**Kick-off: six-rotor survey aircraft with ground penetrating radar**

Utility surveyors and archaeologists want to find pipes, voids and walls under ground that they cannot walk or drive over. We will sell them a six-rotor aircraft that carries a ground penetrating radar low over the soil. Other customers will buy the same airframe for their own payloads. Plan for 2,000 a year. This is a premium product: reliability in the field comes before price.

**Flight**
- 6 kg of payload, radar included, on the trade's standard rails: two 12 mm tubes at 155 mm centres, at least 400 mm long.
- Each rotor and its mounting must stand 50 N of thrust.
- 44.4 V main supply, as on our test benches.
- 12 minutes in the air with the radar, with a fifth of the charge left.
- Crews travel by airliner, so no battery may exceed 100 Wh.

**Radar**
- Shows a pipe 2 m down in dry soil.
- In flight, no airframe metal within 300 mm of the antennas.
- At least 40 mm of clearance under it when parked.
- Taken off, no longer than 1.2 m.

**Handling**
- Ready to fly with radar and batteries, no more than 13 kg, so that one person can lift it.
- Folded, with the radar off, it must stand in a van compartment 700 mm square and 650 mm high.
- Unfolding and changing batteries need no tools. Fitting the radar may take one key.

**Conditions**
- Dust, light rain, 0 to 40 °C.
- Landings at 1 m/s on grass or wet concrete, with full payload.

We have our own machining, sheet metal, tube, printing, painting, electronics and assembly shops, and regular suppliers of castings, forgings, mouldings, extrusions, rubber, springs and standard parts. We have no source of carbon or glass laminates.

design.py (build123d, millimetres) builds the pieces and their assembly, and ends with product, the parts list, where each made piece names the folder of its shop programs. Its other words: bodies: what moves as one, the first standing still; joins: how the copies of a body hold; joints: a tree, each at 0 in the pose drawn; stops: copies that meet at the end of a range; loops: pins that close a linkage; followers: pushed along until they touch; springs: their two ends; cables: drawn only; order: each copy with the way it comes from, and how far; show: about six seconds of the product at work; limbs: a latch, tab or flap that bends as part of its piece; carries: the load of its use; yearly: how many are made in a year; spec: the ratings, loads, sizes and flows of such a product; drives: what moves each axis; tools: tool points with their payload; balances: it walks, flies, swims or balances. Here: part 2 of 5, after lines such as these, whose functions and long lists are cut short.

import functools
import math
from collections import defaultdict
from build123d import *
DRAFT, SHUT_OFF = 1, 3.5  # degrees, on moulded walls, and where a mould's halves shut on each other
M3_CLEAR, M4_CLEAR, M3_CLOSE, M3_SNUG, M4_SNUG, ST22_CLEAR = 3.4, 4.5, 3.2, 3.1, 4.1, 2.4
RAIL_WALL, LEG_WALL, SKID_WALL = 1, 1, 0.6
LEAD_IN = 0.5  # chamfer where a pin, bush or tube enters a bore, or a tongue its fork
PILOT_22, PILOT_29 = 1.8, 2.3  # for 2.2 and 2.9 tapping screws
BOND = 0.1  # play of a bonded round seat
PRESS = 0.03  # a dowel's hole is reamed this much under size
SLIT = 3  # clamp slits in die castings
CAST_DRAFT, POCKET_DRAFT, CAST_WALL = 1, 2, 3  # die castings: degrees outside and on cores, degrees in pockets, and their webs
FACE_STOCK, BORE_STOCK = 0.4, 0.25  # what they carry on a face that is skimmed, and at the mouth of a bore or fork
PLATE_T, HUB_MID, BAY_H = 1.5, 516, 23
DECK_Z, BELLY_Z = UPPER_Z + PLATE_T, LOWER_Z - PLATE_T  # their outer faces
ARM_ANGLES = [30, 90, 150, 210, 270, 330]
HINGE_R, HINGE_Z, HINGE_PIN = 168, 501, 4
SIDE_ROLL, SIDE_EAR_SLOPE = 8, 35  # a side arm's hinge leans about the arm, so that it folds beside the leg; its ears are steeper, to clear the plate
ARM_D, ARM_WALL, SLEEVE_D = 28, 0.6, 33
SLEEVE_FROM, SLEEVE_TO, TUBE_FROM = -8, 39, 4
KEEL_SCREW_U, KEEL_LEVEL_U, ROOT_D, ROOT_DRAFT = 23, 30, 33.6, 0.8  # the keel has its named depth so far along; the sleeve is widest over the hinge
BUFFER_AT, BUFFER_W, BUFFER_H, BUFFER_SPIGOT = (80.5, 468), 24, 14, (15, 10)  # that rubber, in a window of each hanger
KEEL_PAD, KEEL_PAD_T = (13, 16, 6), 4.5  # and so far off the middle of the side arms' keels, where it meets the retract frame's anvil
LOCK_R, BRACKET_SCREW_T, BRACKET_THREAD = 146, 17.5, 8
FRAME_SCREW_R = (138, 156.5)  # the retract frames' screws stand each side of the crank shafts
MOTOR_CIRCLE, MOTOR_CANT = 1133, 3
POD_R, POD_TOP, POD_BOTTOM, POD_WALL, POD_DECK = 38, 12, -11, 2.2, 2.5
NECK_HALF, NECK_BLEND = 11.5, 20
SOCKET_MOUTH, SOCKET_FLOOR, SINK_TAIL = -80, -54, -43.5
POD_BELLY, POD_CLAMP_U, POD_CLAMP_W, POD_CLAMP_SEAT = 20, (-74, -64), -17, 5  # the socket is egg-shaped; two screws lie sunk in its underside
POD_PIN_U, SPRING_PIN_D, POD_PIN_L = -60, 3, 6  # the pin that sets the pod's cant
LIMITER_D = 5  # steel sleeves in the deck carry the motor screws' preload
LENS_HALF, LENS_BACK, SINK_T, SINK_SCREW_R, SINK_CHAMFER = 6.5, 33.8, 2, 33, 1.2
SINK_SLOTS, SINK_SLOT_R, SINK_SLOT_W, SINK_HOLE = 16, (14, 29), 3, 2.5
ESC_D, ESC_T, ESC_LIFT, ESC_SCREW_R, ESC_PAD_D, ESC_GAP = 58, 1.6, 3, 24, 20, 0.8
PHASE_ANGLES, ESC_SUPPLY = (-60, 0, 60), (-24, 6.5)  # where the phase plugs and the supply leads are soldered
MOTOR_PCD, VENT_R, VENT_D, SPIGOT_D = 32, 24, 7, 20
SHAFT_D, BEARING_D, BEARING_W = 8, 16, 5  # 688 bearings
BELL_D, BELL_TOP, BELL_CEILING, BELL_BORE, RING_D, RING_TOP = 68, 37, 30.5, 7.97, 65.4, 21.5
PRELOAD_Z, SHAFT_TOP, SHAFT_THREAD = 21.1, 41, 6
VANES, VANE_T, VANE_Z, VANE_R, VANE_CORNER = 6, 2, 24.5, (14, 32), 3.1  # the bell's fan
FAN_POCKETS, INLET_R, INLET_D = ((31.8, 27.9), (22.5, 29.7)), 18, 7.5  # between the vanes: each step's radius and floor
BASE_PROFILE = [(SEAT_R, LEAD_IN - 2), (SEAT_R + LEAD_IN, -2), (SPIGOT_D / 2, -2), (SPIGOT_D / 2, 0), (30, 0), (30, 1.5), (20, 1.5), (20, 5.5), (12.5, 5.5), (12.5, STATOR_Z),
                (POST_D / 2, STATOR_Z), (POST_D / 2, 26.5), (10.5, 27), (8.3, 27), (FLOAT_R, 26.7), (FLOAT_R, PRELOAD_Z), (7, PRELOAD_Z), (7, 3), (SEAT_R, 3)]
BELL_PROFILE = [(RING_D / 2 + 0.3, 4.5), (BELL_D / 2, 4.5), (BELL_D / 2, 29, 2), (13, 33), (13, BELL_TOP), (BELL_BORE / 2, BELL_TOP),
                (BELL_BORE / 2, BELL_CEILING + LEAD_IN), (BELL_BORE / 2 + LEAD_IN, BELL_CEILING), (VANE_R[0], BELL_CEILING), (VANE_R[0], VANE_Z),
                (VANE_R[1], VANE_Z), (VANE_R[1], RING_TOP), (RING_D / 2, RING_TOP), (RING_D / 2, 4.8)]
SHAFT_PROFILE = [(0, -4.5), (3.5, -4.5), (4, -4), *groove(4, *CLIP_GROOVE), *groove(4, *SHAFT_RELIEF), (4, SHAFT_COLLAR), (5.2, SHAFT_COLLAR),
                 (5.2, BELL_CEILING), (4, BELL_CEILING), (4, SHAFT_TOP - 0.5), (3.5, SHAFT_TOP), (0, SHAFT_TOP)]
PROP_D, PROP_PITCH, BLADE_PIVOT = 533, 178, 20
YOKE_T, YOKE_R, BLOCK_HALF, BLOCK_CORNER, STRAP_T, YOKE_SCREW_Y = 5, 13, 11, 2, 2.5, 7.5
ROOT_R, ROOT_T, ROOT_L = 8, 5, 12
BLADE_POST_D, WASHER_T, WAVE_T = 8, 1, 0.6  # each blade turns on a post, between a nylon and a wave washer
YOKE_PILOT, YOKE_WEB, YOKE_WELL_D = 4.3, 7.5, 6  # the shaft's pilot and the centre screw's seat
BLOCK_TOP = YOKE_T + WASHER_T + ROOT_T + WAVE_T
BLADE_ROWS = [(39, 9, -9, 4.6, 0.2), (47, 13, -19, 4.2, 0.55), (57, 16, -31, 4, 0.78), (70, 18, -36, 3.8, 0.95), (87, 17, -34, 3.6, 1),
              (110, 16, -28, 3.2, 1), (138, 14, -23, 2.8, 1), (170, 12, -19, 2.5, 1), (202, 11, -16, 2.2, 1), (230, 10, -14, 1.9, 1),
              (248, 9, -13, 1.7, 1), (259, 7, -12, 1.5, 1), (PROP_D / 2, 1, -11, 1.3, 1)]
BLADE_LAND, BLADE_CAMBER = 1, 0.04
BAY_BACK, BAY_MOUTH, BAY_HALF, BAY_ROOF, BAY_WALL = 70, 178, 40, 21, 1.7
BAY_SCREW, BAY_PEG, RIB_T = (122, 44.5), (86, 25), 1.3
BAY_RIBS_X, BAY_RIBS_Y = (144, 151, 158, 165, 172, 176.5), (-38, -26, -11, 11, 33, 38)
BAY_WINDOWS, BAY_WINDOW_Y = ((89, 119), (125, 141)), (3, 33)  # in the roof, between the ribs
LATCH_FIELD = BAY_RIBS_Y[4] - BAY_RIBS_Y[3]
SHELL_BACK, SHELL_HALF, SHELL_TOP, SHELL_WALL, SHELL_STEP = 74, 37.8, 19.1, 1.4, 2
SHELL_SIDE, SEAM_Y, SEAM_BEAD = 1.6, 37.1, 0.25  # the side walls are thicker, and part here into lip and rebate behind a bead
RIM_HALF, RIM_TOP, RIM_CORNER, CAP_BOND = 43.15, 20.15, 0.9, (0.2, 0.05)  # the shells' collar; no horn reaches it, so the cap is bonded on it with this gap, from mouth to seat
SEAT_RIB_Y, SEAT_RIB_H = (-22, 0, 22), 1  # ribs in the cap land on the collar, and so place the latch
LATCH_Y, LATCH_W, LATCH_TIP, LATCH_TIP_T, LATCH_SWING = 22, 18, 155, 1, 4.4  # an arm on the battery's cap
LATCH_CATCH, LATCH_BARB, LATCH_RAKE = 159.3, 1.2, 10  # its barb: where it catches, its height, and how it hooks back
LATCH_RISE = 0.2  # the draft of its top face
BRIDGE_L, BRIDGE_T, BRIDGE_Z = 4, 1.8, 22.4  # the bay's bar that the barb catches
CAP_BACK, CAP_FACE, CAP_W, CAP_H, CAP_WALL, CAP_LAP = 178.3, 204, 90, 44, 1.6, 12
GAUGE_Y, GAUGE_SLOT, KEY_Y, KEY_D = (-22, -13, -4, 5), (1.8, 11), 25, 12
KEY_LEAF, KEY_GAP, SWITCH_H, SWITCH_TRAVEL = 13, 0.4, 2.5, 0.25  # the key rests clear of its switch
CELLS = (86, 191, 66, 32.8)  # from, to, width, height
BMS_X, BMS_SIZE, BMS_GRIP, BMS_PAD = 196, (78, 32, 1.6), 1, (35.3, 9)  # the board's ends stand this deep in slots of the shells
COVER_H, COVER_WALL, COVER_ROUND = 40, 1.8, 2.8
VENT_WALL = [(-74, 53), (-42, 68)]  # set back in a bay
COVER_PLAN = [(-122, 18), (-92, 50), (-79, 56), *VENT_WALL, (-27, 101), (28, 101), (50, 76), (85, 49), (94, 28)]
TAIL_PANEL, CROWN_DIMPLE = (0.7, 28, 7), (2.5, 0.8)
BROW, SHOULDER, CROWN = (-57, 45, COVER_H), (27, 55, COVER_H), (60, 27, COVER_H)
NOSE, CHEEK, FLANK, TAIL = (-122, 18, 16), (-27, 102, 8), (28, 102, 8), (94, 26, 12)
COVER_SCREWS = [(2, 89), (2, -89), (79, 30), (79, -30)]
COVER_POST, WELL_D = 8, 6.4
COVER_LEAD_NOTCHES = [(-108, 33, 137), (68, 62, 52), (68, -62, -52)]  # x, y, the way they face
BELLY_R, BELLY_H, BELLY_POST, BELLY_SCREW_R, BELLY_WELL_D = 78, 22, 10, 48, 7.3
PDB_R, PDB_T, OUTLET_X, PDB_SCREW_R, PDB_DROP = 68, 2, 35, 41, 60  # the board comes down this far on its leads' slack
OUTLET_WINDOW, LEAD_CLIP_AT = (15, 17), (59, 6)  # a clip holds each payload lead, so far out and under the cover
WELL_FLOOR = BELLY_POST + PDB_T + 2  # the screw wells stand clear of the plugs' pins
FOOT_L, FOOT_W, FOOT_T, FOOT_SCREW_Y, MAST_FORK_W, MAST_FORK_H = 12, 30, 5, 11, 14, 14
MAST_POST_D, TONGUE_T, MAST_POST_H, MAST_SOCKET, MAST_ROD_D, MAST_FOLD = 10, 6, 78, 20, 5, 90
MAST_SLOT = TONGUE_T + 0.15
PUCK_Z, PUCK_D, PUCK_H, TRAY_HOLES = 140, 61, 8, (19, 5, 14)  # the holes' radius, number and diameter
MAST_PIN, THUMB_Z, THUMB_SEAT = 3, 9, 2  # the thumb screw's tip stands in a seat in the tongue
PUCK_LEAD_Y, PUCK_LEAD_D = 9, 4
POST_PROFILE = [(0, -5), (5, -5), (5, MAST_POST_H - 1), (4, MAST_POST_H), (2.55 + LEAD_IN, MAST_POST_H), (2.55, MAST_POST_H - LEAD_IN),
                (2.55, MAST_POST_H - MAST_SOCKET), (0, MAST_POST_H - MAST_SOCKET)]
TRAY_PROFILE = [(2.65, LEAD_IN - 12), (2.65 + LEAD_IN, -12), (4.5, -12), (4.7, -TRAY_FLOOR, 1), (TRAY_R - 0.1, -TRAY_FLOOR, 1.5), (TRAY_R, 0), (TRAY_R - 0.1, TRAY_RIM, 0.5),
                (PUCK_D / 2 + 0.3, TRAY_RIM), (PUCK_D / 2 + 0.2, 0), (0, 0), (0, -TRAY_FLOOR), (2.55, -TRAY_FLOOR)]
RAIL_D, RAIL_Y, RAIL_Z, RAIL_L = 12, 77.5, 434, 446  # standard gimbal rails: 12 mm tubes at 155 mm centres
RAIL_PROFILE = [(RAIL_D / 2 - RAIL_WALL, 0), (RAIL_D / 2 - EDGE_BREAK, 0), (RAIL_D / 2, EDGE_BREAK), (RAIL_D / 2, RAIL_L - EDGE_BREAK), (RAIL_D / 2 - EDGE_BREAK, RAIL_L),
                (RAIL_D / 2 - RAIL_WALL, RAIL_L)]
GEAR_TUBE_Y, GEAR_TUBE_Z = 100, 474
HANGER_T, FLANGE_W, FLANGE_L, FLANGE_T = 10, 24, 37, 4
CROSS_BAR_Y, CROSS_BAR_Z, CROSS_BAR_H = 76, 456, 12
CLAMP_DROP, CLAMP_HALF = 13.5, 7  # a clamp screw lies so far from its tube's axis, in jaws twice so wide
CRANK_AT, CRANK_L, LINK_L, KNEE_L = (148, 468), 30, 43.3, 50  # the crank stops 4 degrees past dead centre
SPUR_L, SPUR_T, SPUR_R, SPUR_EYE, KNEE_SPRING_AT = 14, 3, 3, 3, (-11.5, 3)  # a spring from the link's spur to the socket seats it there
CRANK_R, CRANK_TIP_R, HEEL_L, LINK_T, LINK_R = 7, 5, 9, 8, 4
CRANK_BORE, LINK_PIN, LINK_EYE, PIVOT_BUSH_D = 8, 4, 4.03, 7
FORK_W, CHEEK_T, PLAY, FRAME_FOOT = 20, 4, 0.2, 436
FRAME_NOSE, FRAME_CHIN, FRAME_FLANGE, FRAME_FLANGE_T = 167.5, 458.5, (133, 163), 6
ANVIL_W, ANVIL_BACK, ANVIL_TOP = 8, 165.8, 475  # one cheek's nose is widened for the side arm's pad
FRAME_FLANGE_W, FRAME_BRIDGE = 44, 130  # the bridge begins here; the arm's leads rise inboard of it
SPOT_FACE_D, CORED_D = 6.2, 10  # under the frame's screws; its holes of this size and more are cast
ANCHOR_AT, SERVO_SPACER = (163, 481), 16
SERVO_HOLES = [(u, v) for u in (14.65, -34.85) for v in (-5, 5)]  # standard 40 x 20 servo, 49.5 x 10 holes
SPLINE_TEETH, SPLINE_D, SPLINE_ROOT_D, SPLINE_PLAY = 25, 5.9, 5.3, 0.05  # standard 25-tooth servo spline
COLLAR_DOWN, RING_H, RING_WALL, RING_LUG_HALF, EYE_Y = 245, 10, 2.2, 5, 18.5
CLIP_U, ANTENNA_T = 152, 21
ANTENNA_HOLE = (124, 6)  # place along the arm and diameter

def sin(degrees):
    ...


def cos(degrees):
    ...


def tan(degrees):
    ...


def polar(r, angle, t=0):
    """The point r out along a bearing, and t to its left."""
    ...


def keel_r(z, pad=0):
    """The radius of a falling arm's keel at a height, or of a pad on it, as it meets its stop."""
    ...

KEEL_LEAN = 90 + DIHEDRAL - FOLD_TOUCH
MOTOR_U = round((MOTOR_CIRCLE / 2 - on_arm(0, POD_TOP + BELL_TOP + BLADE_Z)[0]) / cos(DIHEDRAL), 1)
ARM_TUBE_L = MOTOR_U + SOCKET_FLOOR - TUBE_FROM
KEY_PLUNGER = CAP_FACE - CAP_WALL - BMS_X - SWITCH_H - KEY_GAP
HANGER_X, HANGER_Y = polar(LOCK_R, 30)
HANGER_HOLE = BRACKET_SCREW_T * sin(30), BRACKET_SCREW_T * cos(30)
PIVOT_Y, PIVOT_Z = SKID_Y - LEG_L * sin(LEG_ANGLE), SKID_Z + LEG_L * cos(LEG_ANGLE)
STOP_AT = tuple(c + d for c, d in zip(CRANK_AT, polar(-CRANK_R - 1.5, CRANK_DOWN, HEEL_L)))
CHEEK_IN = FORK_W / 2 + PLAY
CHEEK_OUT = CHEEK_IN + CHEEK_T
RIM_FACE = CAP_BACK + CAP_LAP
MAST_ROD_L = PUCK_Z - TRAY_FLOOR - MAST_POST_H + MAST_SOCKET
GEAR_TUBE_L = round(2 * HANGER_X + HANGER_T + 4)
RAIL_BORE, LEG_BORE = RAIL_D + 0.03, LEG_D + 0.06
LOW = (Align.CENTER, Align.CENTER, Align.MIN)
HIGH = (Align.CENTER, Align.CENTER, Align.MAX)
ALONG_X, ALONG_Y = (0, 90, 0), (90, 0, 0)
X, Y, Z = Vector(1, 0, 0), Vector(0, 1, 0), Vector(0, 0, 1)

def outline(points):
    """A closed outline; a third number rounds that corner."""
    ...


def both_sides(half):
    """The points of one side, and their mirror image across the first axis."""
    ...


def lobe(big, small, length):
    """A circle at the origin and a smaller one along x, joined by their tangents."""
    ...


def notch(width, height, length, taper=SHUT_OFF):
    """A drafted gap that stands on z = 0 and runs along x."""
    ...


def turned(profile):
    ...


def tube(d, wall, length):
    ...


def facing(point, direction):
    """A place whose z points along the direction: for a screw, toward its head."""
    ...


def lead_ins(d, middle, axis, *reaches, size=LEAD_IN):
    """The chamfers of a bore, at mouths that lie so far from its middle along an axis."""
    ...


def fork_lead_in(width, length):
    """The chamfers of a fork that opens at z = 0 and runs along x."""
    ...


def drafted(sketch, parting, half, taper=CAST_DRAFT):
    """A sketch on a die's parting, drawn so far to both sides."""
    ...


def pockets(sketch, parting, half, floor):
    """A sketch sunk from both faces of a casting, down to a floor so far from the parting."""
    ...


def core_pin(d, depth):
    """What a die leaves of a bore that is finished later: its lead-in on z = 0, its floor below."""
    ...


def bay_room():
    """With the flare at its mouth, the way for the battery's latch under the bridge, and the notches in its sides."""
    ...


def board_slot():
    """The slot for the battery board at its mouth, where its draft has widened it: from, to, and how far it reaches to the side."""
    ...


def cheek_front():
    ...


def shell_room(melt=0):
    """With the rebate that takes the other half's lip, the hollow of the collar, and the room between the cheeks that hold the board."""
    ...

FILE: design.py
def make_bay_half():
    """Two alike, one upside down, make a bay."""
    middle, length = (BAY_BACK + BAY_MOUTH) / 2, BAY_MOUTH - BAY_BACK
    with BuildPart() as bay:
        with BuildSketch():
            with Locations((middle, 0)):
                Rectangle(length, 2 * BAY_HALF)
        extrude(amount=BAY_ROOF, taper=DRAFT)
        with BuildSketch(Plane.XY.offset(BAY_ROOF)):
            with Locations(*[(x, 0) for x in (BAY_PEG[0], BAY_SCREW[0], *BAY_RIBS_X)]):
                Rectangle(RIB_T, 2 * BAY_RIBS_Y[-1] + RIB_T)
            with Locations(*[((BAY_RIBS_X[0] + BAY_RIBS_X[-1]) / 2, y) for y in BAY_RIBS_Y]):
                Rectangle(BAY_RIBS_X[-1] - BAY_RIBS_X[0], RIB_T)
            with Locations((BAY_RIBS_X[2] + 3.5, 0)):
                Rectangle(21 - RIB_T, 22 - RIB_T, mode=Mode.SUBTRACT)  # plain field for the bay's number
            with Locations(*[(BAY_PEG[0], s * BAY_PEG[1]) for s in (-1, 1)]):
                Circle(1.6)
        extrude(amount=BAY_H - BAY_ROOF)
        with Locations(*[(BAY_PEG[0], s * BAY_PEG[1], BAY_H) for s in (-1, 1)]):
            Cone(1.6, 1.5, PLATE_T - 0.1, align=LOW)
        with BuildSketch():
            with Locations(*[(BAY_SCREW[0], s * BAY_SCREW[1]) for s in (-1, 1)]):
                Circle(3.4)
        extrude(amount=BAY_H, taper=DRAFT)
        with BuildSketch():
            with Locations(*[(BAY_SCREW[0], s * (BAY_HALF + 0.8)) for s in (-1, 1)]):
                Rectangle(2, 4)
        extrude(amount=BAY_ROOF - 1, taper=DRAFT)
        add(bay_room(), mode=Mode.SUBTRACT)
        with BuildSketch(Plane.XY.offset(BAY_ROOF)):
            for start, end in BAY_WINDOWS:
                with Locations(*[((start + end) / 2, s * sum(BAY_WINDOW_Y) / 2) for s in (-1, 1)]):
                    RectangleRounded(end - start, BAY_WINDOW_Y[1] - BAY_WINDOW_Y[0], 3)
        extrude(amount=-BAY_WALL, mode=Mode.SUBTRACT)
        with Locations(*[(BAY_SCREW[0], s * BAY_SCREW[1]) for s in (-1, 1)]):
            Cylinder(PILOT_29 / 2, BAY_H, align=LOW, mode=Mode.SUBTRACT)
        with Locations((LATCH_TIP - 1.5, LATCH_Y, BRIDGE_Z)):
            Box(BAY_MOUTH - LATCH_TIP + 3, LATCH_FIELD - RIB_T, 4, align=(Align.MIN, Align.CENTER, Align.MIN), mode=Mode.SUBTRACT)  # room for the thumb
        with BuildSketch(Plane.XZ.offset(-LATCH_Y)):
            face, top = LATCH_CATCH + 0.3, BRIDGE_Z + BRIDGE_T
            add(outline([(face, BRIDGE_Z), (face + BRIDGE_L, BRIDGE_Z), (face + BRIDGE_L, top, 0.6), (face + BRIDGE_T * tan(LATCH_RAKE), top)]))
        extrude(amount=(LATCH_FIELD + RIB_T) / 2, both=True)
    return bay.part


def make_battery_shell(melt=0):
    """Two alike are welded shut round the cells and the board; their rounded back finds the bay's mouth. melt: what the weld's faces have more as moulded."""
    inner, tip = SHELL_HALF - SHELL_SIDE, 0.1 - SHELL_STEP
    _, front, wide = board_slot()
    with BuildPart() as shell:
        with BuildSketch():
            add(outline(both_sides([(SHELL_BACK, SHELL_HALF, 2.6), (CAP_BACK + 1, SHELL_HALF)])))
        extrude(amount=SHELL_TOP, taper=DRAFT)
        fillet(shell.edges().group_by(Axis.Z)[-1].sort_by(Axis.X)[:-1], 2)
        with BuildSketch():
            add(outline(both_sides([(CELLS[0] - 6, SHELL_HALF - 0.2), (CELLS[0] - 1, SHELL_HALF + SEAM_BEAD), (CAP_BACK + 1, SHELL_HALF + SEAM_BEAD)])))
        extrude(amount=SHELL_STEP + SHELL_WALL, taper=0.6)
        with BuildSketch():
            with Locations((CAP_BACK, 0)):
                Rectangle(CAP_LAP, 2 * RIM_HALF, align=(Align.MIN, Align.CENTER))
        extrude(amount=RIM_TOP, taper=DRAFT)
        fillet(shell.edges().group_by(Axis.Z)[-1].filter_by(Axis.X), RIM_CORNER)
        chamfer(shell.faces().sort_by(Axis.X)[-1].edges().sort_by(Axis.Z)[1:], 0.4)
        with BuildSketch():
            with Locations(*[(RIM_FACE - 1, s * (wide - 0.5)) for s in (-1, 1)]):
                Rectangle(front + SHELL_WALL + 2.5 - RIM_FACE, 2 * SHELL_WALL + 1, align=(Align.MIN, Align.CENTER))  # cheeks
        extrude(amount=BMS_SIZE[1] / 2 + SHELL_WALL, taper=DRAFT)
        split(bisect_by=cheek_front(), keep=Keep.BOTTOM)
        add(shell_room(melt), mode=Mode.SUBTRACT)
        with BuildSketch(Plane.YZ.offset((CELLS[0] + CAP_BACK) / 2)):  # lip of the shear joint
            add(outline([(inner, 0), (SEAM_Y + melt, 0), (SEAM_Y + melt, tip + 0.4), (SEAM_Y - 0.2, tip), (inner, tip)]))
        extrude(amount=(CAP_BACK - CELLS[0]) / 2 - 0.2, both=True)
    return shell.part


def cap_body(inset):
    """The battery cap's outside, or with an inset the room in it."""
    with BuildPart() as body:
        with BuildSketch(Plane.YZ.offset(CAP_BACK)):
            RectangleRounded(CAP_W - 2 * inset, CAP_H - 2 * inset, 2.2 - inset)
        extrude(amount=CAP_FACE - CAP_BACK - inset, taper=DRAFT * 0.8)
        with BuildSketch(Plane.XY):
            add(outline(both_sides([(CAP_BACK - 1, 50 - inset), (CAP_FACE - 14 - 0.4 * inset, 50 - inset), (CAP_FACE - inset, 41 - 0.6 * inset)])))
        extrude(amount=CAP_H, both=True, mode=Mode.INTERSECT)
        with BuildSketch(Plane.XZ):
            add(outline(both_sides([(CAP_BACK - 1, 26 - inset), (CAP_FACE - 10 - 0.4 * inset, 26 - inset), (CAP_FACE - inset, 19.5 - 0.6 * inset)])))
        extrude(amount=CAP_W, both=True, mode=Mode.INTERSECT)
        if inset:
            fillet(body.faces().sort_by(Axis.X)[-1].edges(), RIM_CORNER)
    return body.part


def cap_room():
    """The room in the cap: the band that is bonded to the shells' collar, and the ribs that land on it."""
    land = RIM_FACE - (RIM_TOP - SEAT_RIB_H) * tan(DRAFT)
    with BuildPart() as room:
        for x, grow in ((CAP_BACK, CAP_BOND[0]), (RIM_FACE, CAP_BOND[1]), (CAP_FACE, -0.2)):
            half, top = RIM_HALF + grow, RIM_TOP + grow
            corner = half - top * tan(DRAFT)
            with BuildSketch(Plane.YZ.offset(x)):
                add(outline([(half, 0), (corner, top, RIM_CORNER), (-corner, top, RIM_CORNER), (-half, 0), (-corner, -top, RIM_CORNER), (corner, -top, RIM_CORNER)]))
        loft(ruled=True)
        add(cap_body(CAP_WALL), mode=Mode.INTERSECT)
        with BuildSketch(Plane.YZ.offset(land)):
            with Locations(*[(y, s * RIM_TOP) for y in SEAT_RIB_Y for s in (-1, 1)]):
                Rectangle(RIB_T - 0.3, 2 * SEAT_RIB_H)
        extrude(amount=CAP_FACE - land, taper=-0.5, mode=Mode.SUBTRACT)
    return room.part


def latch_plan():
    """It narrows toward its tip, as the mould's halves shut along its edges."""
    return Pos(0, LATCH_Y) * outline(both_sides([(LATCH_TIP, LATCH_W / 2 - (CAP_BACK - LATCH_TIP) * tan(SHUT_OFF)), (CAP_BACK, LATCH_W / 2)]))


def make_battery_cap():
    """Its top wall runs on as the latch: the thumb presses it with 6 N while the fingers draw the pack."""
    root, top = CAP_H / 2, CAP_H / 2 + LATCH_RISE
    with BuildPart() as cap:
        with BuildSketch(Plane.XZ.offset(-LATCH_Y)):
            add(outline([(CAP_BACK, root - CAP_WALL), (CAP_BACK, root), (LATCH_CATCH, top), (LATCH_CATCH + LATCH_BARB * tan(LATCH_RAKE), top + LATCH_BARB),
                         (LATCH_CATCH - 1, top + LATCH_BARB), (LATCH_TIP, root), (LATCH_TIP, top - LATCH_TIP_T)]))
        extrude(amount=LATCH_W / 2, both=True)
        extrude(latch_plan(), amount=CAP_H, mode=Mode.INTERSECT)
        add(cap_body(0))
        add(cap_room(), mode=Mode.SUBTRACT)
        with BuildSketch(Plane.YZ.offset(CAP_FACE)):
            with Locations(*[(y, 0) for y in GAUGE_Y]):
                Rectangle(*GAUGE_SLOT)
            with Locations((KEY_Y, 0)):
                Circle(KEY_D / 2 + 0.2)
        extrude(amount=-CAP_WALL, mode=Mode.SUBTRACT)
    return cap.part


def make_battery_key():
    """The power key on its leaf, z = 0 on the inside of the cap's face."""
    with BuildPart() as key:
        with BuildSketch():
            Circle(KEY_D / 2 + 1)
            add(outline(both_sides([(0, 1.5), (KEY_LEAF, 1.5), (KEY_LEAF, 4), (KEY_LEAF + 4, 4)])), rotation=-90)
        extrude(amount=-1.1)
        Cylinder(KEY_D / 2, CAP_WALL + 0.3, align=LOW)
        Cylinder(1.2, KEY_PLUNGER, align=HIGH)  # presses the switch
    return key.part


def make_light_guide():
    """Four clear bars for the charge gauge, z = 0 on the inside of the cap's face."""
    with BuildPart() as guide:
        with Locations((sum(GAUGE_Y) / 4, 0)):
            Box(GAUGE_Y[-1] - GAUGE_Y[0] + 6, GAUGE_SLOT[1] + 3, 1.4, align=HIGH)
        with Locations(*[(y, 0) for y in GAUGE_Y]):
            Box(GAUGE_SLOT[0] - 0.2, GAUGE_SLOT[1] - 0.2, CAP_WALL - 0.2, align=LOW)
    return guide.part


def cover_body(inset):
    """The top cover's outside, or with an inset the room under it."""
    def across(p):
        return p[0], -p[1], p[2]

    sides = [(BROW, NOSE, CHEEK), (BROW, FLANK, SHOULDER), (SHOULDER, FLANK, CROWN)]
    facets = [(BROW, across(BROW), NOSE), (CROWN, across(CROWN), TAIL), *sides, *[tuple(map(across, f)) for f in sides]]
    with BuildPart() as body:
        with BuildSketch():
            add(outline(both_sides(COVER_PLAN)))
            if inset:
                offset(amount=-inset, kind=Kind.INTERSECTION)
        extrude(amount=COVER_H - inset, taper=SHUT_OFF)
        for a, b, c in ([Vector(p) for p in facet] for facet in facets):
            normal = (b - a).cross(c - a).normalized()
            split(bisect_by=Plane(a, z_dir=normal if normal.Z > 0 else -normal).offset(-inset), keep=Keep.BOTTOM)
        fillet(body.edges().filter_by(lambda e: e.center().Z > 0.01), COVER_ROUND - inset)
    return body.part


def cover_notches():
    """Vents in the two front walls, and gaps for the pucks' leads."""
    start, end = map(Vector, VENT_WALL)
    outward = math.degrees(math.atan2(end.Y - start.Y, end.X - start.X)) + 90
    spots = [start + (end - start).normalized() * (4 + 5 * k) for k in range(6)]
    vents = [Pos(p.X, s * p.Y) * Rot(0, 0, s * outward) * notch(3, 16 + 1.4 * k, 10, 2) for k, p in enumerate(spots) for s in (-1, 1)]
    return vents + [Pos(x, y) * Rot(0, 0, a) * notch(8.3, 5.5, 9) for x, y, a in COVER_LEAD_NOTCHES]


def cover_wells(grow, floor):
    with BuildPart() as wells:
        with Locations(*[(x, y, floor) for x, y in COVER_SCREWS]):
            Cone(WELL_D / 2 + grow, WELL_D / 2 + grow + 0.6, COVER_H, align=LOW)
    return wells.part


def make_top_cover():
    with BuildPart() as wells:
        add(cover_wells(1.4, COVER_POST))
        add(cover_body(COVER_WALL / 2), mode=Mode.INTERSECT)
    with BuildPart() as cover:
        add(cover_body(0))
        with BuildSketch():
            with Locations((COVER_PLAN[-1][0], 0)):
                Rectangle(2 * TAIL_PANEL[0], TAIL_PANEL[1])
        extrude(amount=TAIL_PANEL[2], taper=2)  # the service socket's flap, moulded shut
        with Locations((0, 0, COVER_H)):
            Cylinder(CROWN_DIMPLE[0] / 2, CROWN_DIMPLE[1], align=HIGH, mode=Mode.SUBTRACT)
        add(cover_body(COVER_WALL), mode=Mode.SUBTRACT)
        add(wells.part)
        add(cover_wells(0, COVER_POST + COVER_WALL), mode=Mode.SUBTRACT)
        with Locations(*[(x, y, COVER_POST + COVER_WALL) for x, y in COVER_SCREWS]):
            Cylinder(M3_CLEAR / 2, COVER_WALL, align=HIGH, mode=Mode.SUBTRACT)
        with BuildSketch():
            with Locations((76, 0)), GridLocations(0, 5, 1, 7):
                Rectangle(20, 2.4)  # tail vents
        extrude(amount=COVER_H, mode=Mode.SUBTRACT)
        add(cover_notches(), mode=Mode.SUBTRACT)
    return cover.part


def belly_body(inset):
    """The bottom cover's outside, or with an inset the room in it; drawn open side down."""
    with BuildPart() as body:
        with BuildSketch() as plan:
            RegularPolygon(BELLY_R + 1 - inset / cos(30), 6, rotation=30)
            fillet(plan.vertices(), 8 - inset)
        extrude(amount=BELLY_H - inset, taper=3)
        fillet(body.edges().group_by(Axis.Z)[-1], 3 - inset)
    return body.part


def belly_room():
    """The room in it, between the wells."""
    with BuildPart() as room:
        add(belly_body(COVER_WALL))
        add(belly_wells(1.4, WELL_FLOOR), mode=Mode.SUBTRACT)
        fillet([edge for wire in room.faces().sort_by(Axis.Z)[-1].inner_wires() for edge in wire.edges()], COVER_WALL / 2)
    return room.part


def belly_notches():
    """The arms' leads leave at the corners, the small ones in the sides."""
    return ([Rot(0, 0, a) * Pos(BELLY_R - 2, 0) * notch(15.6, 11, 14) for a in ARM_ANGLES]
            + [Rot(0, 0, a) * Pos(BELLY_R * cos(30), 0) * notch(7.5, 10, 8) for a in (0, 60, 300)])


def belly_wells(grow, floor):
    with BuildPart() as wells:
        with BuildSketch(Plane.XY.offset(floor)):
            with PolarLocations(BELLY_SCREW_R + 4, 6, ARM_ANGLES[0]):
                SlotCenterToCenter(8, BELLY_WELL_D + 2 * grow)
        extrude(amount=BELLY_H - floor, taper=-DRAFT)
        fillet(wells.edges().group_by(Axis.Z)[0], 0.8 + grow)
    return wells.part


def make_bottom_cover():
    seat = BELLY_POST + PDB_T
    with BuildPart() as cover:
        add(belly_body(0))
        add(belly_room(), mode=Mode.SUBTRACT)
        add(belly_wells(0, WELL_FLOOR + COVER_WALL), mode=Mode.SUBTRACT)
        with Locations((0, 0, seat)), PolarLocations(BELLY_SCREW_R, 6, ARM_ANGLES[0]):
            Cone(3.3, 3.4, WELL_FLOOR + 1 - seat, align=LOW)
        with BuildSketch(Plane.XY.offset(seat)):
            with PolarLocations(BELLY_SCREW_R, 6, ARM_ANGLES[0]):
                Circle(M3_CLEAR / 2)
            with Locations((-OUTLET_X, 0), (OUTLET_X, 0)):
                RectangleRounded(*OUTLET_WINDOW, 2)  # payload outlets, with room for a plug's latch
        extrude(amount=BELLY_H, mode=Mode.SUBTRACT)
        with BuildSketch(Plane.XY.offset(BELLY_H)):
            RegularPolygon(27, 6, rotation=30)
            RegularPolygon(25, 6, rotation=30, mode=Mode.SUBTRACT)
        extrude(amount=-0.6, mode=Mode.SUBTRACT)
        add(belly_notches(), mode=Mode.SUBTRACT)
    return cover.part

# ---------------------------------------------------------------- masts
def foot_casting():
    floor, under = -MAST_POST_D / 2, -MAST_POST_D / 2 - FOOT_T
    slot = MAST_SLOT / 2 - BORE_STOCK
    with BuildPart() as foot:
        with BuildSketch(Plane.XY.offset(under)):
            Rectangle(FOOT_L, MAST_FORK_W - 2 * under * tan(CAST_DRAFT))
        extrude(amount=MAST_FORK_H - under, taper=CAST_DRAFT)
        with BuildSketch(Plane.XZ):
            add(outline([(-FOOT_L / 2 - 0.2, under), (FOOT_L / 2 + 0.2, under), (FOOT_L / 2, MAST_FORK_H, 5.5), (-FOOT_L / 2, MAST_FORK_H, 5.5)]))
        extrude(amount=FOOT_W, both=True, mode=Mode.INTERSECT)
        with BuildSketch(Plane.YZ):
            root = slot - (MAST_FORK_H - floor) * tan(CAST_DRAFT)
            add(outline([(-root, floor), (root, floor), (slot, MAST_FORK_H), (-slot, MAST_FORK_H)]))
        extrude(amount=FOOT_L, both=True, mode=Mode.SUBTRACT)
        with BuildSketch(Plane.XY.offset(under)):
            RectangleRounded(FOOT_L, FOOT_W, 4)
        extrude(amount=FOOT_T, taper=CAST_DRAFT)
    return foot.part


def make_mast_foot():
    floor = -MAST_POST_D / 2
    with BuildPart() as foot:
        add(foot_casting())
        with Locations((0, 0, floor)):
            Box(FOOT_L, MAST_SLOT, MAST_FORK_H - floor, align=LOW, mode=Mode.SUBTRACT)
        Cylinder((MAST_PIN - PRESS) / 2, FOOT_W, rotation=ALONG_Y, mode=Mode.SUBTRACT)
        with Locations((0, 0, THUMB_Z)):
            Cylinder(1.5, FOOT_W, rotation=ALONG_Y, align=HIGH, mode=Mode.SUBTRACT)  # the thumb screw's thread
        add(lead_ins(MAST_PIN - PRESS, (0, 0, 0), Y, -MAST_FORK_W / 2, MAST_FORK_W / 2), mode=Mode.SUBTRACT)
        with Locations((0, -FOOT_SCREW_Y, floor), (0, FOOT_SCREW_Y, floor)):
            Cylinder(1.5, FOOT_T, align=HIGH, mode=Mode.SUBTRACT)
    return foot.part


def make_mast_post():
    """Folds toward +x: that heel is round, the other is square and stops it upright. The thumb screw pins and clamps it from either side."""
    radius = MAST_POST_D / 2
    with BuildPart() as post:
        add(turned(POST_PROFILE))
        with Locations(*[(0, s * (TONGUE_T / 2 + radius), MAST_FORK_H + 1) for s in (-1, 1)]):
            Box(20, MAST_POST_D, 30, align=HIGH, mode=Mode.SUBTRACT)
        with Locations(*[facing((0, s * TONGUE_T / 2, THUMB_Z), s * Y) for s in (-1, 1)]):
            Cylinder(M3_SNUG / 2, THUMB_SEAT, align=HIGH, mode=Mode.SUBTRACT)
        with BuildSketch(Plane.XZ):
            Rectangle(radius + 1, radius + 1, align=(Align.MIN, Align.MAX))
            Circle(radius, mode=Mode.SUBTRACT)
            Circle(M3_SNUG / 2)
        extrude(amount=radius, both=True, mode=Mode.SUBTRACT)
    return post.part


def make_mast_rod():
    with BuildPart() as rod:
        Cylinder(MAST_ROD_D / 2, MAST_ROD_L, align=LOW)
    return rod.part


def make_puck_tray():
    with BuildPart() as tray:
        add(turned(TRAY_PROFILE))
        with Locations((0, PUCK_LEAD_Y, 0)):
            Hole(PUCK_LEAD_D / 2)  # for the puck's lead
        with PolarLocations(*TRAY_HOLES[:2], 270):
            Hole(TRAY_HOLES[2] / 2)
    return tray.part


# ---------------------------------------------------------------- arms and rotors
def pod_pin_way(sense):
    """The way that a pod's pin points out of the arm: it leans by the rotor's cant."""
    return Vector(0, *polar(1, 90 + sense * MOTOR_CANT))


def keel_way(side_arm):
    """The way that the keel's screw points out of the arm: on a side arm it leans with the hinge."""
    return Vector(0, *polar(1, SIDE_ROLL * side_arm - 90))


def make_arm_tube(sense=1, side_arm=False):
    """For a rotor that turns counter-clockwise, or with sense -1 clockwise."""
    with BuildPart() as arm:
        with BuildSketch(Plane.YZ):
            Circle(ARM_D / 2)
            Circle(ARM_D / 2 - ARM_WALL, mode=Mode.SUBTRACT)
        extrude(amount=ARM_TUBE_L)
        with Locations(facing((KEEL_SCREW_U - TUBE_FROM, 0, 0), keel_way(side_arm))):
            Cylinder(M3_SNUG / 2, ARM_D, align=LOW, mode=Mode.SUBTRACT)  # for the pinning screw
        with Locations(facing((MOTOR_U + POD_PIN_U - TUBE_FROM, 0, 0), pod_pin_way(sense))):
            Cylinder(SPRING_PIN_D / 2, ARM_D, align=LOW, mode=Mode.SUBTRACT)
        if side_arm:
            with Locations(facing((ANTENNA_HOLE[0] - TUBE_FROM, 0, 0), Y)):
                Cylinder(ANTENNA_HOLE[1] / 2, ARM_D, align=LOW, mode=Mode.SUBTRACT)  # the antenna's lead leaves where thrust bends least
    return arm.part


def make_arm_tube_cw():
    return make_arm_tube(-1)


def make_side_arm_tube():
    return make_arm_tube(side_arm=True)


def make_side_arm_tube_cw():
    return make_arm_tube(-1, side_arm=True)


def pod_plan(inset, tail):
    """The cup and its neck, seen from above."""
    with BuildSketch() as plan:
        Circle(POD_R - inset)
        Rectangle(60, 2 * (NECK_HALF - inset), align=(Align.MAX, Align.CENTER))
        fillet(plan.vertices().group_by(Axis.X)[1], NECK_BLEND + inset)
        split(bisect_by=Plane.YZ.offset(tail))
    return plan.sketch


def pod_room(grow=0):
    with BuildPart() as room:
        with BuildSketch(Plane.XY.offset(POD_BOTTOM)):
            add(pod_plan(POD_WALL - grow, SINK_TAIL + POD_WALL - grow))
        extrude(amount=POD_TOP - POD_DECK - POD_BOTTOM + grow)
        draft(room.faces().sort_by(Axis.Z)[1:-1], Plane.XY.offset(POD_BOTTOM), 0.6)
        fillet(room.edges().group_by(Axis.Z)[-1], POD_WALL / 2)
    return room.part


def pod_socket():
    """The tube's seat and the way on for the leads."""
    with BuildPart() as bore:
        for x, lift, *section in ((SOCKET_FLOOR, 0, 25, 25, 12.4), (-46, 0.5, 18.6, 17.6, 2.5), (-39, 0.5, 18, 17, 2.5)):
            with BuildSketch(Plane.YZ.offset(x)):
                with Locations((0, lift)):
                    RectangleRounded(*section)
        loft(ruled=True)
        with BuildSketch(Plane.YZ.offset(SOCKET_MOUTH)):
            Circle(ARM_D / 2 + 0.03)
        extrude(amount=SOCKET_FLOOR - SOCKET_MOUTH)
        add(lead_ins(ARM_D + 0.06, (0, 0, 0), X, SOCKET_MOUTH))
    return bore.part


def pod_notches():
    slit = Pos((SOCKET_MOUTH + SOCKET_FLOOR) / 2 - 2.5, 0, -24) * notch(2, 12, SOCKET_FLOOR - SOCKET_MOUTH, 2)
    return [slit, Pos(POD_R - 1, 0, POD_BOTTOM) * notch(2 * LENS_HALF + 0.8, -POD_BOTTOM - 0.5, 7, 2)]


def pod_belly():
    """The socket's underside: its flanks run from the round into a shallow keel, which fades into the neck."""
    radius, reach = SLEEVE_D / 2 - 0.25, POD_BELLY - 9
    with BuildPart() as belly:
        with BuildSketch(Plane.YZ.offset(SOCKET_MOUTH)):
            add(lobe(radius, POD_BELLY - reach, reach), rotation=-90)
        extrude(amount=SINK_TAIL - SOCKET_MOUTH)
        with BuildSketch(Plane.XZ):
            add(outline([(SOCKET_MOUTH, -3), (SOCKET_MOUTH, -POD_BELLY - 0.2), (-60, -POD_BELLY - 0.2, 12), (SINK_TAIL - 3, -11.5), (SINK_TAIL - 3, -3)]))
        extrude(amount=SLEEVE_D, both=True, mode=Mode.INTERSECT)
        with BuildSketch():
            add(outline(both_sides([(SOCKET_MOUTH, SLEEVE_D), (-57, SLEEVE_D / 2), (SINK_TAIL - 3, 5)])))
        extrude(amount=-SLEEVE_D, mode=Mode.INTERSECT)
    return belly.part


def make_motor_pod(drilled=True):
    with BuildPart() as pod:
        plan = pod_plan(0, SOCKET_FLOOR)
        extrude(plan, amount=POD_TOP, taper=DRAFT)
        fillet(pod.edges().group_by(Axis.Z)[-1].filter_by(lambda e: e.center().X > SOCKET_FLOOR + 1), 2)
        extrude(plan, amount=-POD_BOTTOM, dir=(0, 0, -1), taper=DRAFT)
        with BuildSketch():
            add(outline([(SOCKET_MOUTH, 0), (SOCKET_MOUTH, SLEEVE_D / 2), (-52, SLEEVE_D / 2, 12), (SINK_TAIL, 10.5), (SINK_TAIL, 0)]))
        revolve(axis=Axis.X)
        add(pod_belly())
        with BuildSketch(Plane.XZ.offset(POD_CLAMP_SEAT)):  # the clamp screws' heads lie here
            with Locations(*[(u, POD_CLAMP_W) for u in POD_CLAMP_U]):
                add(lobe(2.4, 2.6, 6), rotation=-90)
        extrude(amount=SLEEVE_D, mode=Mode.SUBTRACT)
        add(pod_room(), mode=Mode.SUBTRACT)
        add([pod_socket(), *pod_notches()], mode=Mode.SUBTRACT)
        with Locations((0, 0, POD_BOTTOM)), PolarLocations(SINK_SCREW_R, 4, 45):
            Cone(2.9, 3.15, POD_TOP - POD_DECK - POD_BOTTOM, align=LOW)
            Cylinder(PILOT_22 / 2, 6.5, align=LOW, mode=Mode.SUBTRACT)
        with BuildSketch(Plane.XY.offset(POD_TOP)):
            Circle((SPIGOT_D + BOND) / 2)
            with PolarLocations(MOTOR_PCD / 2, 4, 45):
                Circle(LIMITER_D / 2 - 0.03)
            with Locations(*[polar(VENT_R, a + 180) for a in PHASE_ANGLES]):
                Circle(VENT_D / 2)
        extrude(amount=-POD_DECK, mode=Mode.SUBTRACT)
        with Locations(*[(*polar(VENT_R, a), POD_TOP) for a in PHASE_ANGLES]):
            Cylinder(VENT_D / 2 - 0.15, 2.8, align=LOW)  # these collars clock the motor and guard its leads
            Cylinder(2.1, 6, mode=Mode.SUBTRACT)
        if drilled:
            with Locations(*[(u, 0, POD_CLAMP_W) for u in POD_CLAMP_U]):
                Cylinder(PILOT_22 / 2, SLEEVE_D, rotation=ALONG_Y, mode=Mode.SUBTRACT)
                Cylinder(ST22_CLEAR / 2, 10, rotation=ALONG_Y, align=LOW, mode=Mode.SUBTRACT)
            with Locations((POD_PIN_U, 0, 0)):
                Cylinder(SPRING_PIN_D / 2, SLEEVE_D, align=LOW, mode=Mode.SUBTRACT)
    return pod.part


def make_pod_lens():
    """Its flat back stands clear of the pod's wall."""
    with BuildPart() as lens:
        with BuildSketch(Plane.XY.offset(POD_BOTTOM)):
            Circle(POD_R - 0.1)
            with Locations((LENS_BACK, 0)):
                Rectangle(POD_R, 2 * LENS_HALF, align=(Align.MIN, Align.CENTER), mode=Mode.INTERSECT)
        extrude(amount=-POD_BOTTOM - 0.5)
        with BuildSketch(Plane.YZ.offset(LENS_BACK)):
            with Locations((0, (POD_BOTTOM - 0.5) / 2)):
                Rectangle(2 * LENS_HALF, -POD_BOTTOM - 0.5)
        extrude(amount=POD_R - LENS_BACK, taper=0.6, mode=Mode.INTERSECT)
    return lens.part


def sink_casting():
    """Closes the pod from below and carries the speed controller; z = 0 on the pod's rim."""
    with BuildPart() as sink:
        extrude(pod_plan(0.3, SINK_TAIL + 0.3), amount=-SINK_T)
        chamfer(sink.faces().sort_by(Axis.Z)[0].outer_wire().edges(), SINK_CHAMFER)
        with BuildSketch(Plane.XY.offset(-SINK_T)):
            with PolarLocations(sum(SINK_SLOT_R) / 2, SINK_SLOTS, 180 / SINK_SLOTS):
                SlotOverall(SINK_SLOT_R[1] - SINK_SLOT_R[0], SINK_SLOT_W)
            with PolarLocations(SINK_SCREW_R, 4, 45):
                Circle(SINK_HOLE / 2 + SINK_T * tan(3))
        extrude(amount=SINK_T, taper=3, mode=Mode.SUBTRACT)
        add(turned([(0, 0), (ESC_PAD_D / 2 + 1.5, 0), (ESC_PAD_D / 2 + 0.3, 0.6, 1), (ESC_PAD_D / 2, ESC_LIFT - ESC_GAP), (0, ESC_LIFT - ESC_GAP)]))
        with PolarLocations(ESC_SCREW_R, 2, 90):
            Cone(2.7, 2.5, ESC_LIFT, align=LOW)
    return sink.part


def make_heat_sink():
    with BuildPart() as sink:
        add(sink_casting())
        with PolarLocations(ESC_SCREW_R, 2, 90):
            Hole(1.25)
    return sink.part


def make_motor_base():
    with BuildPart() as base:
        add(turned(BASE_PROFILE))
        with PolarLocations(MOTOR_PCD / 2, 4, 45):
            Hole(1.5)
        with PolarLocations(VENT_R, 6):
            Hole(VENT_D / 2)
    return base.part


def make_motor_bell():
    """Its vanes draw air in through the crown and drive it down between the coils and out under the rim, whichever way it turns."""
    with BuildPart() as bell:
        add(turned(BELL_PROFILE))
        for reach, floor in FAN_POCKETS:
            with BuildSketch(Plane.XY.offset(VANE_Z)) as pockets:
                Circle(reach)
                with PolarLocations(0, VANES, 180 / VANES):
                    Rectangle(BELL_D, VANE_T, align=(Align.MIN, Align.CENTER), mode=Mode.SUBTRACT)
                fillet(pockets.vertices().filter_by(lambda v: math.hypot(v.X, v.Y) > VANE_R[0] and abs(v.Y) > 0.01), VANE_CORNER)
            extrude(amount=floor - VANE_Z, mode=Mode.SUBTRACT)
        with PolarLocations(INLET_R, VANES):
            Hole(INLET_D / 2)
        with PolarLocations(YOKE_SCREW_Y, 2, 90):
            Hole(1.5)
    return bell.part


def make_motor_shaft():
    with BuildPart() as shaft:
        add(turned(SHAFT_PROFILE))
        with Locations((0, 0, SHAFT_TOP)):
            Hole(1.5, SHAFT_THREAD)
    return shaft.part


def prop_hub_sketch():
    with BuildSketch() as sketch:
        with PolarLocations(0, 2):
            add(lobe(YOKE_R, ROOT_R, BLADE_PIVOT))
        with PolarLocations(YOKE_SCREW_Y, 2, 90):
            Circle(M3_CLEAR / 2, mode=Mode.SUBTRACT)
    return sketch.sketch


def make_prop_yoke():
    with BuildPart() as yoke:
        extrude(prop_hub_sketch(), amount=BLOCK_TOP)
        with BuildSketch(Plane.XY.offset(YOKE_T)):
            Rectangle(80, 40)
            RectangleRounded(2 * BLOCK_HALF, 2 * BLOCK_HALF, BLOCK_CORNER, mode=Mode.SUBTRACT)
        extrude(amount=BLOCK_TOP, mode=Mode.SUBTRACT)
        with PolarLocations(BLADE_PIVOT, 2):
            Cylinder(BLADE_POST_D / 2, BLOCK_TOP, align=LOW)
            Hole(2)
        Cylinder((SHAFT_D + BOND) / 2, YOKE_PILOT, align=LOW, mode=Mode.SUBTRACT)
        with Locations((0, 0, BLOCK_TOP)):
            CounterBoreHole(M3_CLEAR / 2, YOKE_WELL_D / 2, BLOCK_TOP - YOKE_WEB)
    return yoke.part


def make_prop_strap():
    with BuildPart() as strap:
        with BuildSketch():
            add(prop_hub_sketch())
            Circle(YOKE_WELL_D / 2, mode=Mode.SUBTRACT)
            with PolarLocations(BLADE_PIVOT, 2):
                Circle(M4_CLEAR / 2, mode=Mode.SUBTRACT)
            with PolarLocations(10, 2):
                RectangleRounded(7, 12, 2.5, mode=Mode.SUBTRACT)
        extrude(amount=STRAP_T)
    return strap.part


def blade_sections():
    """For each station its x, and from the leading to the trailing edge (y, height of the mean line, thickness)."""
    shares = (0, 0.08, 0.22, 0.42, 0.7, 1)
    fullness = (0, 0.62, 0.97, 0.95, 0.58, 0)
    sections = [(ROOT_L, [(ROOT_R * (1 - 2 * s), 0, ROOT_T) for s in shares])]
    for radius, lead, trail, thick, twist in BLADE_ROWS:
        slope = tan(twist * math.degrees(math.atan(PROP_PITCH / (2 * math.pi * radius))))
        land = max(BLADE_LAND, ROOT_T * (0.6 - twist))
        points = []
        for share, full in zip(shares, fullness):
            y = lead + (trail - lead) * share
            camber = 4 * BLADE_CAMBER * twist * (lead - trail) * share * (1 - share)
            points.append((y, y * slope + camber - BLADE_CAMBER * twist * (lead - trail) * 0.8, land + (thick - land) * full))
        sections.append((radius - BLADE_PIVOT, points))
    return sections


@functools.cache
def make_blade_ccw():
    """A 21 x 7 inch blade, origin on its pivot, leading edge at +y."""
    with BuildPart() as blade:
        for x, points in blade_sections():
            upper, lower = ([(y, z + s * t / 2) for y, z, t in points] for s in (1, -1))
            with BuildSketch(Plane.YZ.offset(x)):
                with BuildLine():
                    Spline(*upper)
                    Line(upper[-1], lower[-1])
                    Spline(*lower[::-1])
                    Line(lower[0], upper[0])
                make_face()
        loft()
        with BuildSketch():
            Circle(ROOT_R)
            Rectangle(ROOT_L, 2 * ROOT_R, align=(Align.MIN, Align.CENTER))
            Circle((BLADE_POST_D + PLAY) / 2, mode=Mode.SUBTRACT)
        extrude(amount=ROOT_T / 2, both=True)
    return blade.part


def make_blade_cw():
    return mirror(make_blade_ccw(), Plane.XZ)


def clamp_ring(bore, reach):
    """A slit ring along z with its lugs toward -y."""
    outer = bore / 2 + RING_WALL
    with BuildPart() as ring:
        with BuildSketch(Plane.XZ):
            add(outline([(0, -RING_H / 2), (outer - 0.1, -RING_H / 2), (outer, 0), (outer - 0.1, RING_H / 2), (0, RING_H / 2)]))
        revolve(axis=Axis.Z)
        with BuildSketch():
            Rectangle(2 * RING_LUG_HALF, reach, align=(Align.CENTER, Align.MAX))
        extrude(amount=RING_H / 2 - 0.5, both=True, taper=0.6)
        Cylinder(bore / 2 + 0.03, RING_H, mode=Mode.SUBTRACT)
        with BuildSketch(Plane.XZ):
            add(outline([(-0.9, -RING_H / 2), (0.9, -RING_H / 2), (0.8, 0), (0.9, RING_H / 2), (-0.9, RING_H / 2), (-0.8, 0)]))
        extrude(amount=reach + 1, mode=Mode.SUBTRACT)
    return ring.part


def make_antenna_clip(drilled=True):
    with BuildPart() as clip:
        add(clamp_ring(ARM_D, ANTENNA_T + 4))
        if drilled:
            with Locations((0, -ANTENNA_T, 0)):
                Cylinder(M3_CLEAR / 2, 20, rotation=ALONG_X, mode=Mode.SUBTRACT)
    return clip.part


# ---------------------------------------------------------------- rails and landing gear
def clamp_core(half):
    """What the die's halves leave of a tube's bore along x and of the slit under it; they meet on x = 0."""
    with BuildPart() as core:
        add([facing((s * half, 0, 0), s * X) * core_pin(RAIL_BORE, half) for s in (-1, 1)])
        with BuildSketch():
            add(outline(both_sides([(-half, SLIT / 2 + half * tan(POCKET_DRAFT)), (0, SLIT / 2), (half, SLIT / 2 + half * tan(POCKET_DRAFT))])))
        extrude(amount=-CLAMP_DROP - 6)
    return core.part


def clamp_cuts(half):
    """Its bore, and the screw's holes: clear on the +y side, tapped on the other."""
    with BuildPart() as cuts:
        Cylinder(RAIL_BORE / 2, 2 * half, rotation=ALONG_X)
        with Locations((0, 0, -CLAMP_DROP)):
            Cylinder(1.5, 2 * CLAMP_HALF + 1, rotation=ALONG_Y)
            Cylinder(M3_CLEAR / 2, CLAMP_HALF + 0.5, rotation=ALONG_Y, align=HIGH)
    return cuts.part


def jaw(y, z, turn=0):
    """The corners of the jaw round a tube, from its -y side to its +y side; it hangs down, or is turned so far from there."""
    side = [(10, -5, 3), (CLAMP_HALF, -9, 3.2), (CLAMP_HALF, -CLAMP_DROP - 4.5, 1.5)]
    corners = [(polar(-t, turn, drop), r) for t, drop, r in side] + [(polar(t, turn, drop), r) for t, drop, r in reversed(side)]
    return [(y + dy, z + dz, r) for (dy, dz), r in corners]


# The hanger's clamps: +y of each points to its screw's head.
HANGER_CLAMPS = [Pos(0, RAIL_Y, RAIL_Z), Pos(0, GEAR_TUBE_Y, GEAR_TUBE_Z) * Rot(90, 0, 0) * Rot(0, 0, 180)]


def hanger_casting():
    """Hangs under an arm bracket; it clamps a rail and a gear tube and carries the arm's buffer. One piece serves all four corners."""
    top, under, half = BELLY_Z + FACE_STOCK, BELLY_Z - FLANGE_T - HANGER_HOLE[0] * tan(CAST_DRAFT), HANGER_T / 2
    left, right, inner, outer = HANGER_Y - FLANGE_L / 2, HANGER_Y + FLANGE_L / 2, RAIL_Y - 10, RAIL_Y + 10
    web = outline([(left + 1, BELLY_Z - 1), (left + 1, under), (inner, under - 10, 8), *jaw(RAIL_Y, RAIL_Z), (outer, GEAR_TUBE_Z - 14, 6),
                   *jaw(GEAR_TUBE_Y, GEAR_TUBE_Z, 90), (right + 4, GEAR_TUBE_Z + 10.5, 4), (right - 1, BELLY_Z - 1)])
    flange = outline([(left, under, 1), (right, under, 1), (right, top), (left, top)])
    with BuildSketch() as hollows:
        boss = [(CROSS_BAR_Y + 3.1, CROSS_BAR_Z + 4.5, 1), (CROSS_BAR_Y + 3.1, CROSS_BAR_Z - 3.1, 3), (CROSS_BAR_Y - 3.1, CROSS_BAR_Z - 3.1, 3), (CROSS_BAR_Y - 3.1, CROSS_BAR_Z + 6.5, 1.1)]
        add(outline([(inner + 2.6, RAIL_Z + 9, 1.5), (outer - 2.6, RAIL_Z + 9, 1.5), (outer - 2.6, CROSS_BAR_Z + 4.5, 1.5), *boss, (inner + 2.6, CROSS_BAR_Z + 6.5, 1.1)]))
        add(outline([(inner + 2.8, BUFFER_AT[1] + 7.7, 2), (right - 0.5, BUFFER_AT[1] + 7.7, 1.5), (right + 1, under - 2.2, 1.5), (inner - 5, under - 2.2, 1.5)]))
    with BuildSketch() as window, Locations(BUFFER_AT):
        SlotOverall(*(size + 0.2 for size in BUFFER_SPIGOT))
    with BuildPart() as hanger:
        add([drafted(web, Plane.YZ, half), drafted(flange, Plane.YZ, FLANGE_W / 2)])
        add(pockets(hollows.sketch, Plane.YZ, half, CAST_WALL / 2), mode=Mode.SUBTRACT)
        add(pockets(window.sketch, Plane.YZ, half, 0), mode=Mode.SUBTRACT)
        add([place * clamp_core(half) for place in HANGER_CLAMPS], mode=Mode.SUBTRACT)
    return hanger.part


def make_rail_hanger():
    with BuildPart() as hanger:
        add(hanger_casting())
        split(bisect_by=Plane.XY.offset(BELLY_Z), keep=Keep.BOTTOM)
        add([place * clamp_cuts(HANGER_T / 2) for place in HANGER_CLAMPS], mode=Mode.SUBTRACT)
        with Locations((0, CROSS_BAR_Y, CROSS_BAR_Z)):
            Cylinder(1.5, HANGER_T, rotation=ALONG_X, mode=Mode.SUBTRACT)
        with Locations((0, HANGER_Y, BELLY_Z)), GridLocations(2 * HANGER_HOLE[0], 2 * HANGER_HOLE[1], 2, 2):
            Cylinder(M3_CLEAR / 2, FLANGE_T + 1, align=HIGH, mode=Mode.SUBTRACT)
    return hanger.part


def make_fold_buffer():
    """Hard rubber, 33 mm under the hinge: it stops a falling arm with 1.5 kN in 2.5 mm. Origin on the hanger's face; turned over, it suits the other hand."""
    origin, bearing, ridge = Vector(HANGER_X + HANGER_T / 2, BUFFER_AT[0]), ARM_ANGLES[0], keel_r(BUFFER_AT[1])
    nose = [tuple(Vector(polar(ridge, bearing, s * BUFFER_W / 2)) - origin)[:2] for s in (-1, 1)]
    with BuildPart() as buffer:
        with BuildSketch():
            add(outline([(0, -BUFFER_W / 2), *nose, (0, BUFFER_W / 2)]))
        extrude(amount=BUFFER_H / 2, both=True, taper=0.6)
        for s in (-1, 1):
            split(bisect_by=Plane(nose[0], z_dir=(*polar(cos(KEEL_LEAN), bearing), s * sin(KEEL_LEAN))), keep=Keep.BOTTOM)
        with BuildSketch(Plane.YZ.offset(1)):
            SlotOverall(*(size + 0.4 for size in BUFFER_SPIGOT))
        extrude(amount=-HANGER_T)
        chamfer(buffer.edges().group_by(Axis.X)[0], 1)
    return buffer.part


def make_rail():
    return turned(RAIL_PROFILE)


def make_gear_tube():
    return tube(RAIL_D, RAIL_WALL, GEAR_TUBE_L)


def make_cross_bar():
    with BuildPart() as bar:
        with BuildSketch():
            SlotCenterToCenter(2 * CROSS_BAR_Y, CROSS_BAR_H)
            with PolarLocations(CROSS_BAR_Y, 2):
                Circle(M3_CLEAR / 2, mode=Mode.SUBTRACT)
            with PolarLocations(35, 2):
                SlotOverall(64, 4, mode=Mode.SUBTRACT)
        extrude(amount=PLATE_T)
    return bar.part


# y, z and diameter of the holes through both cheeks of the retract frame
FRAME_HOLES = {"gear tube": (GEAR_TUBE_Y, GEAR_TUBE_Z, RAIL_D + BOND), "pivot": (PIVOT_Y, PIVOT_Z, 5 - PRESS), "crank": (*CRANK_AT, 10),
               "stop": (*STOP_AT, 3 - PRESS), "anchor": (*ANCHOR_AT, 3 - PRESS), "window": (127, 469, 14)}


def frame_gap():
    """What a slide leaves between the retract frame's cheeks, and open for the arm's leads inboard of the bridge."""
    under, low, high = BELLY_Z - FRAME_FLANGE_T, FRAME_FOOT - 40, BELLY_Z + 2
    with BuildPart() as gap:
        with BuildSketch(Plane.XZ):
            side = [(CHEEK_IN - BORE_STOCK - (z - FRAME_FOOT) * tan(ROOT_DRAFT), z) for z in (low, high)]
            add(outline(side + [(-x, z) for x, z in reversed(side)]))
        extrude(amount=-2 * FRAME_NOSE)
        with BuildSketch(Plane.YZ):
            add(outline([(80, low), (FRAME_NOSE + 11, low), (FRAME_NOSE + 5, under), (FRAME_BRIDGE, under, 1.5), (FRAME_BRIDGE - 0.5, high), (86, high)]))
        extrude(amount=FORK_W, both=True, mode=Mode.INTERSECT)
    return gap.part


def frame_casting():
    """Two cheeks under a bridge; the servo fits either side. Their noses lean as the side arm's pad does when it lands on the anvil, at -x."""
    chin, brow = keel_r(FRAME_CHIN, KEEL_PAD[2]), HINGE_Z - (FRAME_NOSE - keel_r(HINGE_Z, KEEL_PAD[2])) / tan(KEEL_LEAN)
    top, under, (inner, outer) = BELLY_Z + FACE_STOCK + 0.2, BELLY_Z - FRAME_FLANGE_T - 0.6, FRAME_FLANGE
    cheek = outline([(91, top, 3), (91, 468, 10), (99, FRAME_FOOT, 7), (113, FRAME_FOOT, 7), (134, FRAME_CHIN, 10), (chin, FRAME_CHIN, 4), (FRAME_NOSE, brow, 10), (FRAME_NOSE, top, 2)])
    flange = outline([(inner, under, 1), (outer, under, 1), (outer, top), (inner, top)])
    anvil = outline([(ANVIL_BACK, FRAME_CHIN, 0.8), (chin, FRAME_CHIN, 4), (keel_r(ANVIL_TOP, KEEL_PAD[2]), ANVIL_TOP, 0.8), (ANVIL_BACK, ANVIL_TOP, 0.8)])
    with BuildPart() as frame:
        add([drafted(cheek, Plane.YZ, CHEEK_OUT), drafted(flange, Plane.YZ, FRAME_FLANGE_W / 2)])
        add(drafted(anvil, Plane.YZ, CHEEK_IN + ANVIL_W).split(Plane.YZ, Keep.BOTTOM))
        add(frame_gap(), mode=Mode.SUBTRACT)
        add([facing((s * CHEEK_OUT, y, z), s * X) * core_pin(d, CHEEK_T + 2) for y, z, d in FRAME_HOLES.values() if d >= CORED_D for s in (-1, 1)], mode=Mode.SUBTRACT)
    return frame.part

def make_retract_frame():
    under = BELLY_Z - FRAME_FLANGE_T
    with BuildPart() as frame:
        add(frame_casting())
        split(bisect_by=Plane.XY.offset(BELLY_Z), keep=Keep.BOTTOM)
        with Locations((0, FRAME_BRIDGE, under)):
            Box(2 * CHEEK_IN, 140, 70, align=HIGH, mode=Mode.SUBTRACT)
        with Locations(Plane((0, PIVOT_Y, FRAME_FOOT), x_dir=Y, z_dir=-Z)):
            add(fork_lead_in(2 * CHEEK_IN, FORK_W), mode=Mode.SUBTRACT)
        for y, z, d in (hole for name, hole in FRAME_HOLES.items() if name != "window"):
            with Locations((0, y, z)):
                Cylinder(d / 2, 2 * CHEEK_OUT, rotation=ALONG_X, mode=Mode.SUBTRACT)
            if d < CORED_D:
                add(lead_ins(d, (0, y, z), X, -CHEEK_OUT, CHEEK_OUT), mode=Mode.SUBTRACT)
        with Locations(*[(0, CRANK_AT[0] + u, CRANK_AT[1] + v) for u, v in SERVO_HOLES]):
            Cylinder(1.5, 2 * CHEEK_OUT, rotation=ALONG_X, mode=Mode.SUBTRACT)
        with Locations(*[(s * BRACKET_SCREW_T, r, under) for r in FRAME_SCREW_R for s in (-1, 1)]):
            Cylinder(M3_CLEAR / 2, FRAME_FLANGE_T, align=LOW, mode=Mode.SUBTRACT)
            Cylinder(SPOT_FACE_D / 2, 1, align=HIGH, mode=Mode.SUBTRACT)
    return frame.part


def make_retract_crank():
    """Origin on its shaft, the arm hanging down. The heel rests on the stop pin when the leg is down."""
    with BuildPart() as crank:
        with BuildSketch(Plane.YZ):
            add(lobe(CRANK_R, CRANK_TIP_R, CRANK_L), rotation=-90)
            with Locations((0, HEEL_L / 2)):
                SlotCenterToCenter(HEEL_L, 2 * CRANK_R, rotation=90)
            Circle(CRANK_BORE / 2, mode=Mode.SUBTRACT)
            with Locations((0, -CRANK_L)):
                Circle((LINK_PIN - PRESS) / 2, mode=Mode.SUBTRACT)
        extrude(amount=FORK_W / 2, both=True)
        chamfer([edge for side in crank.faces().filter_by(Axis.X) for edge in side.edges()], LEAD_IN)
        with BuildSketch(Plane.XZ):
            with Locations((0, -CRANK_L)):
                SlotOverall(46, LINK_T + 2 * PLAY, rotation=90)
            Circle(1.5)
        extrude(amount=CRANK_R, both=True, mode=Mode.SUBTRACT)
    return crank.part


def make_retract_link():
    """From the crank's tip along x to the knee, where its spur takes the knee spring."""
    with BuildPart() as link:
        with BuildSketch():
            with Locations((LINK_L / 2, 0)):
                SlotCenterToCenter(LINK_L, 2 * LINK_R)
            with Locations((0, 0), (LINK_L, 0)):
                Circle(LINK_EYE / 2, mode=Mode.SUBTRACT)
        extrude(amount=LINK_T / 2, both=True)
        chamfer([edge for side in link.faces().filter_by(Axis.Z) for edge in side.edges()], LEAD_IN)
        with BuildSketch():
            add(outline([(LINK_L - 10, 1 - LINK_R), (LINK_L - 10, -LINK_R), (LINK_L - SPUR_R, -LINK_R, 3.2), (LINK_L - SPUR_R, -SPUR_L),
                         (LINK_L + SPUR_R, -SPUR_L), (LINK_L + SPUR_R, -2.5)]))
            with Locations((LINK_L, -SPUR_L)):
                Circle(SPUR_R)
                Circle(SPUR_EYE / 2, mode=Mode.SUBTRACT)
        extrude(amount=SPUR_T / 2, both=True)
    return link.part


def spline(play):
    return [polar(((SPLINE_ROOT_D if k % 2 else SPLINE_D) + play) / 2, 180 * k / SPLINE_TEETH) for k in range(2 * SPLINE_TEETH)]
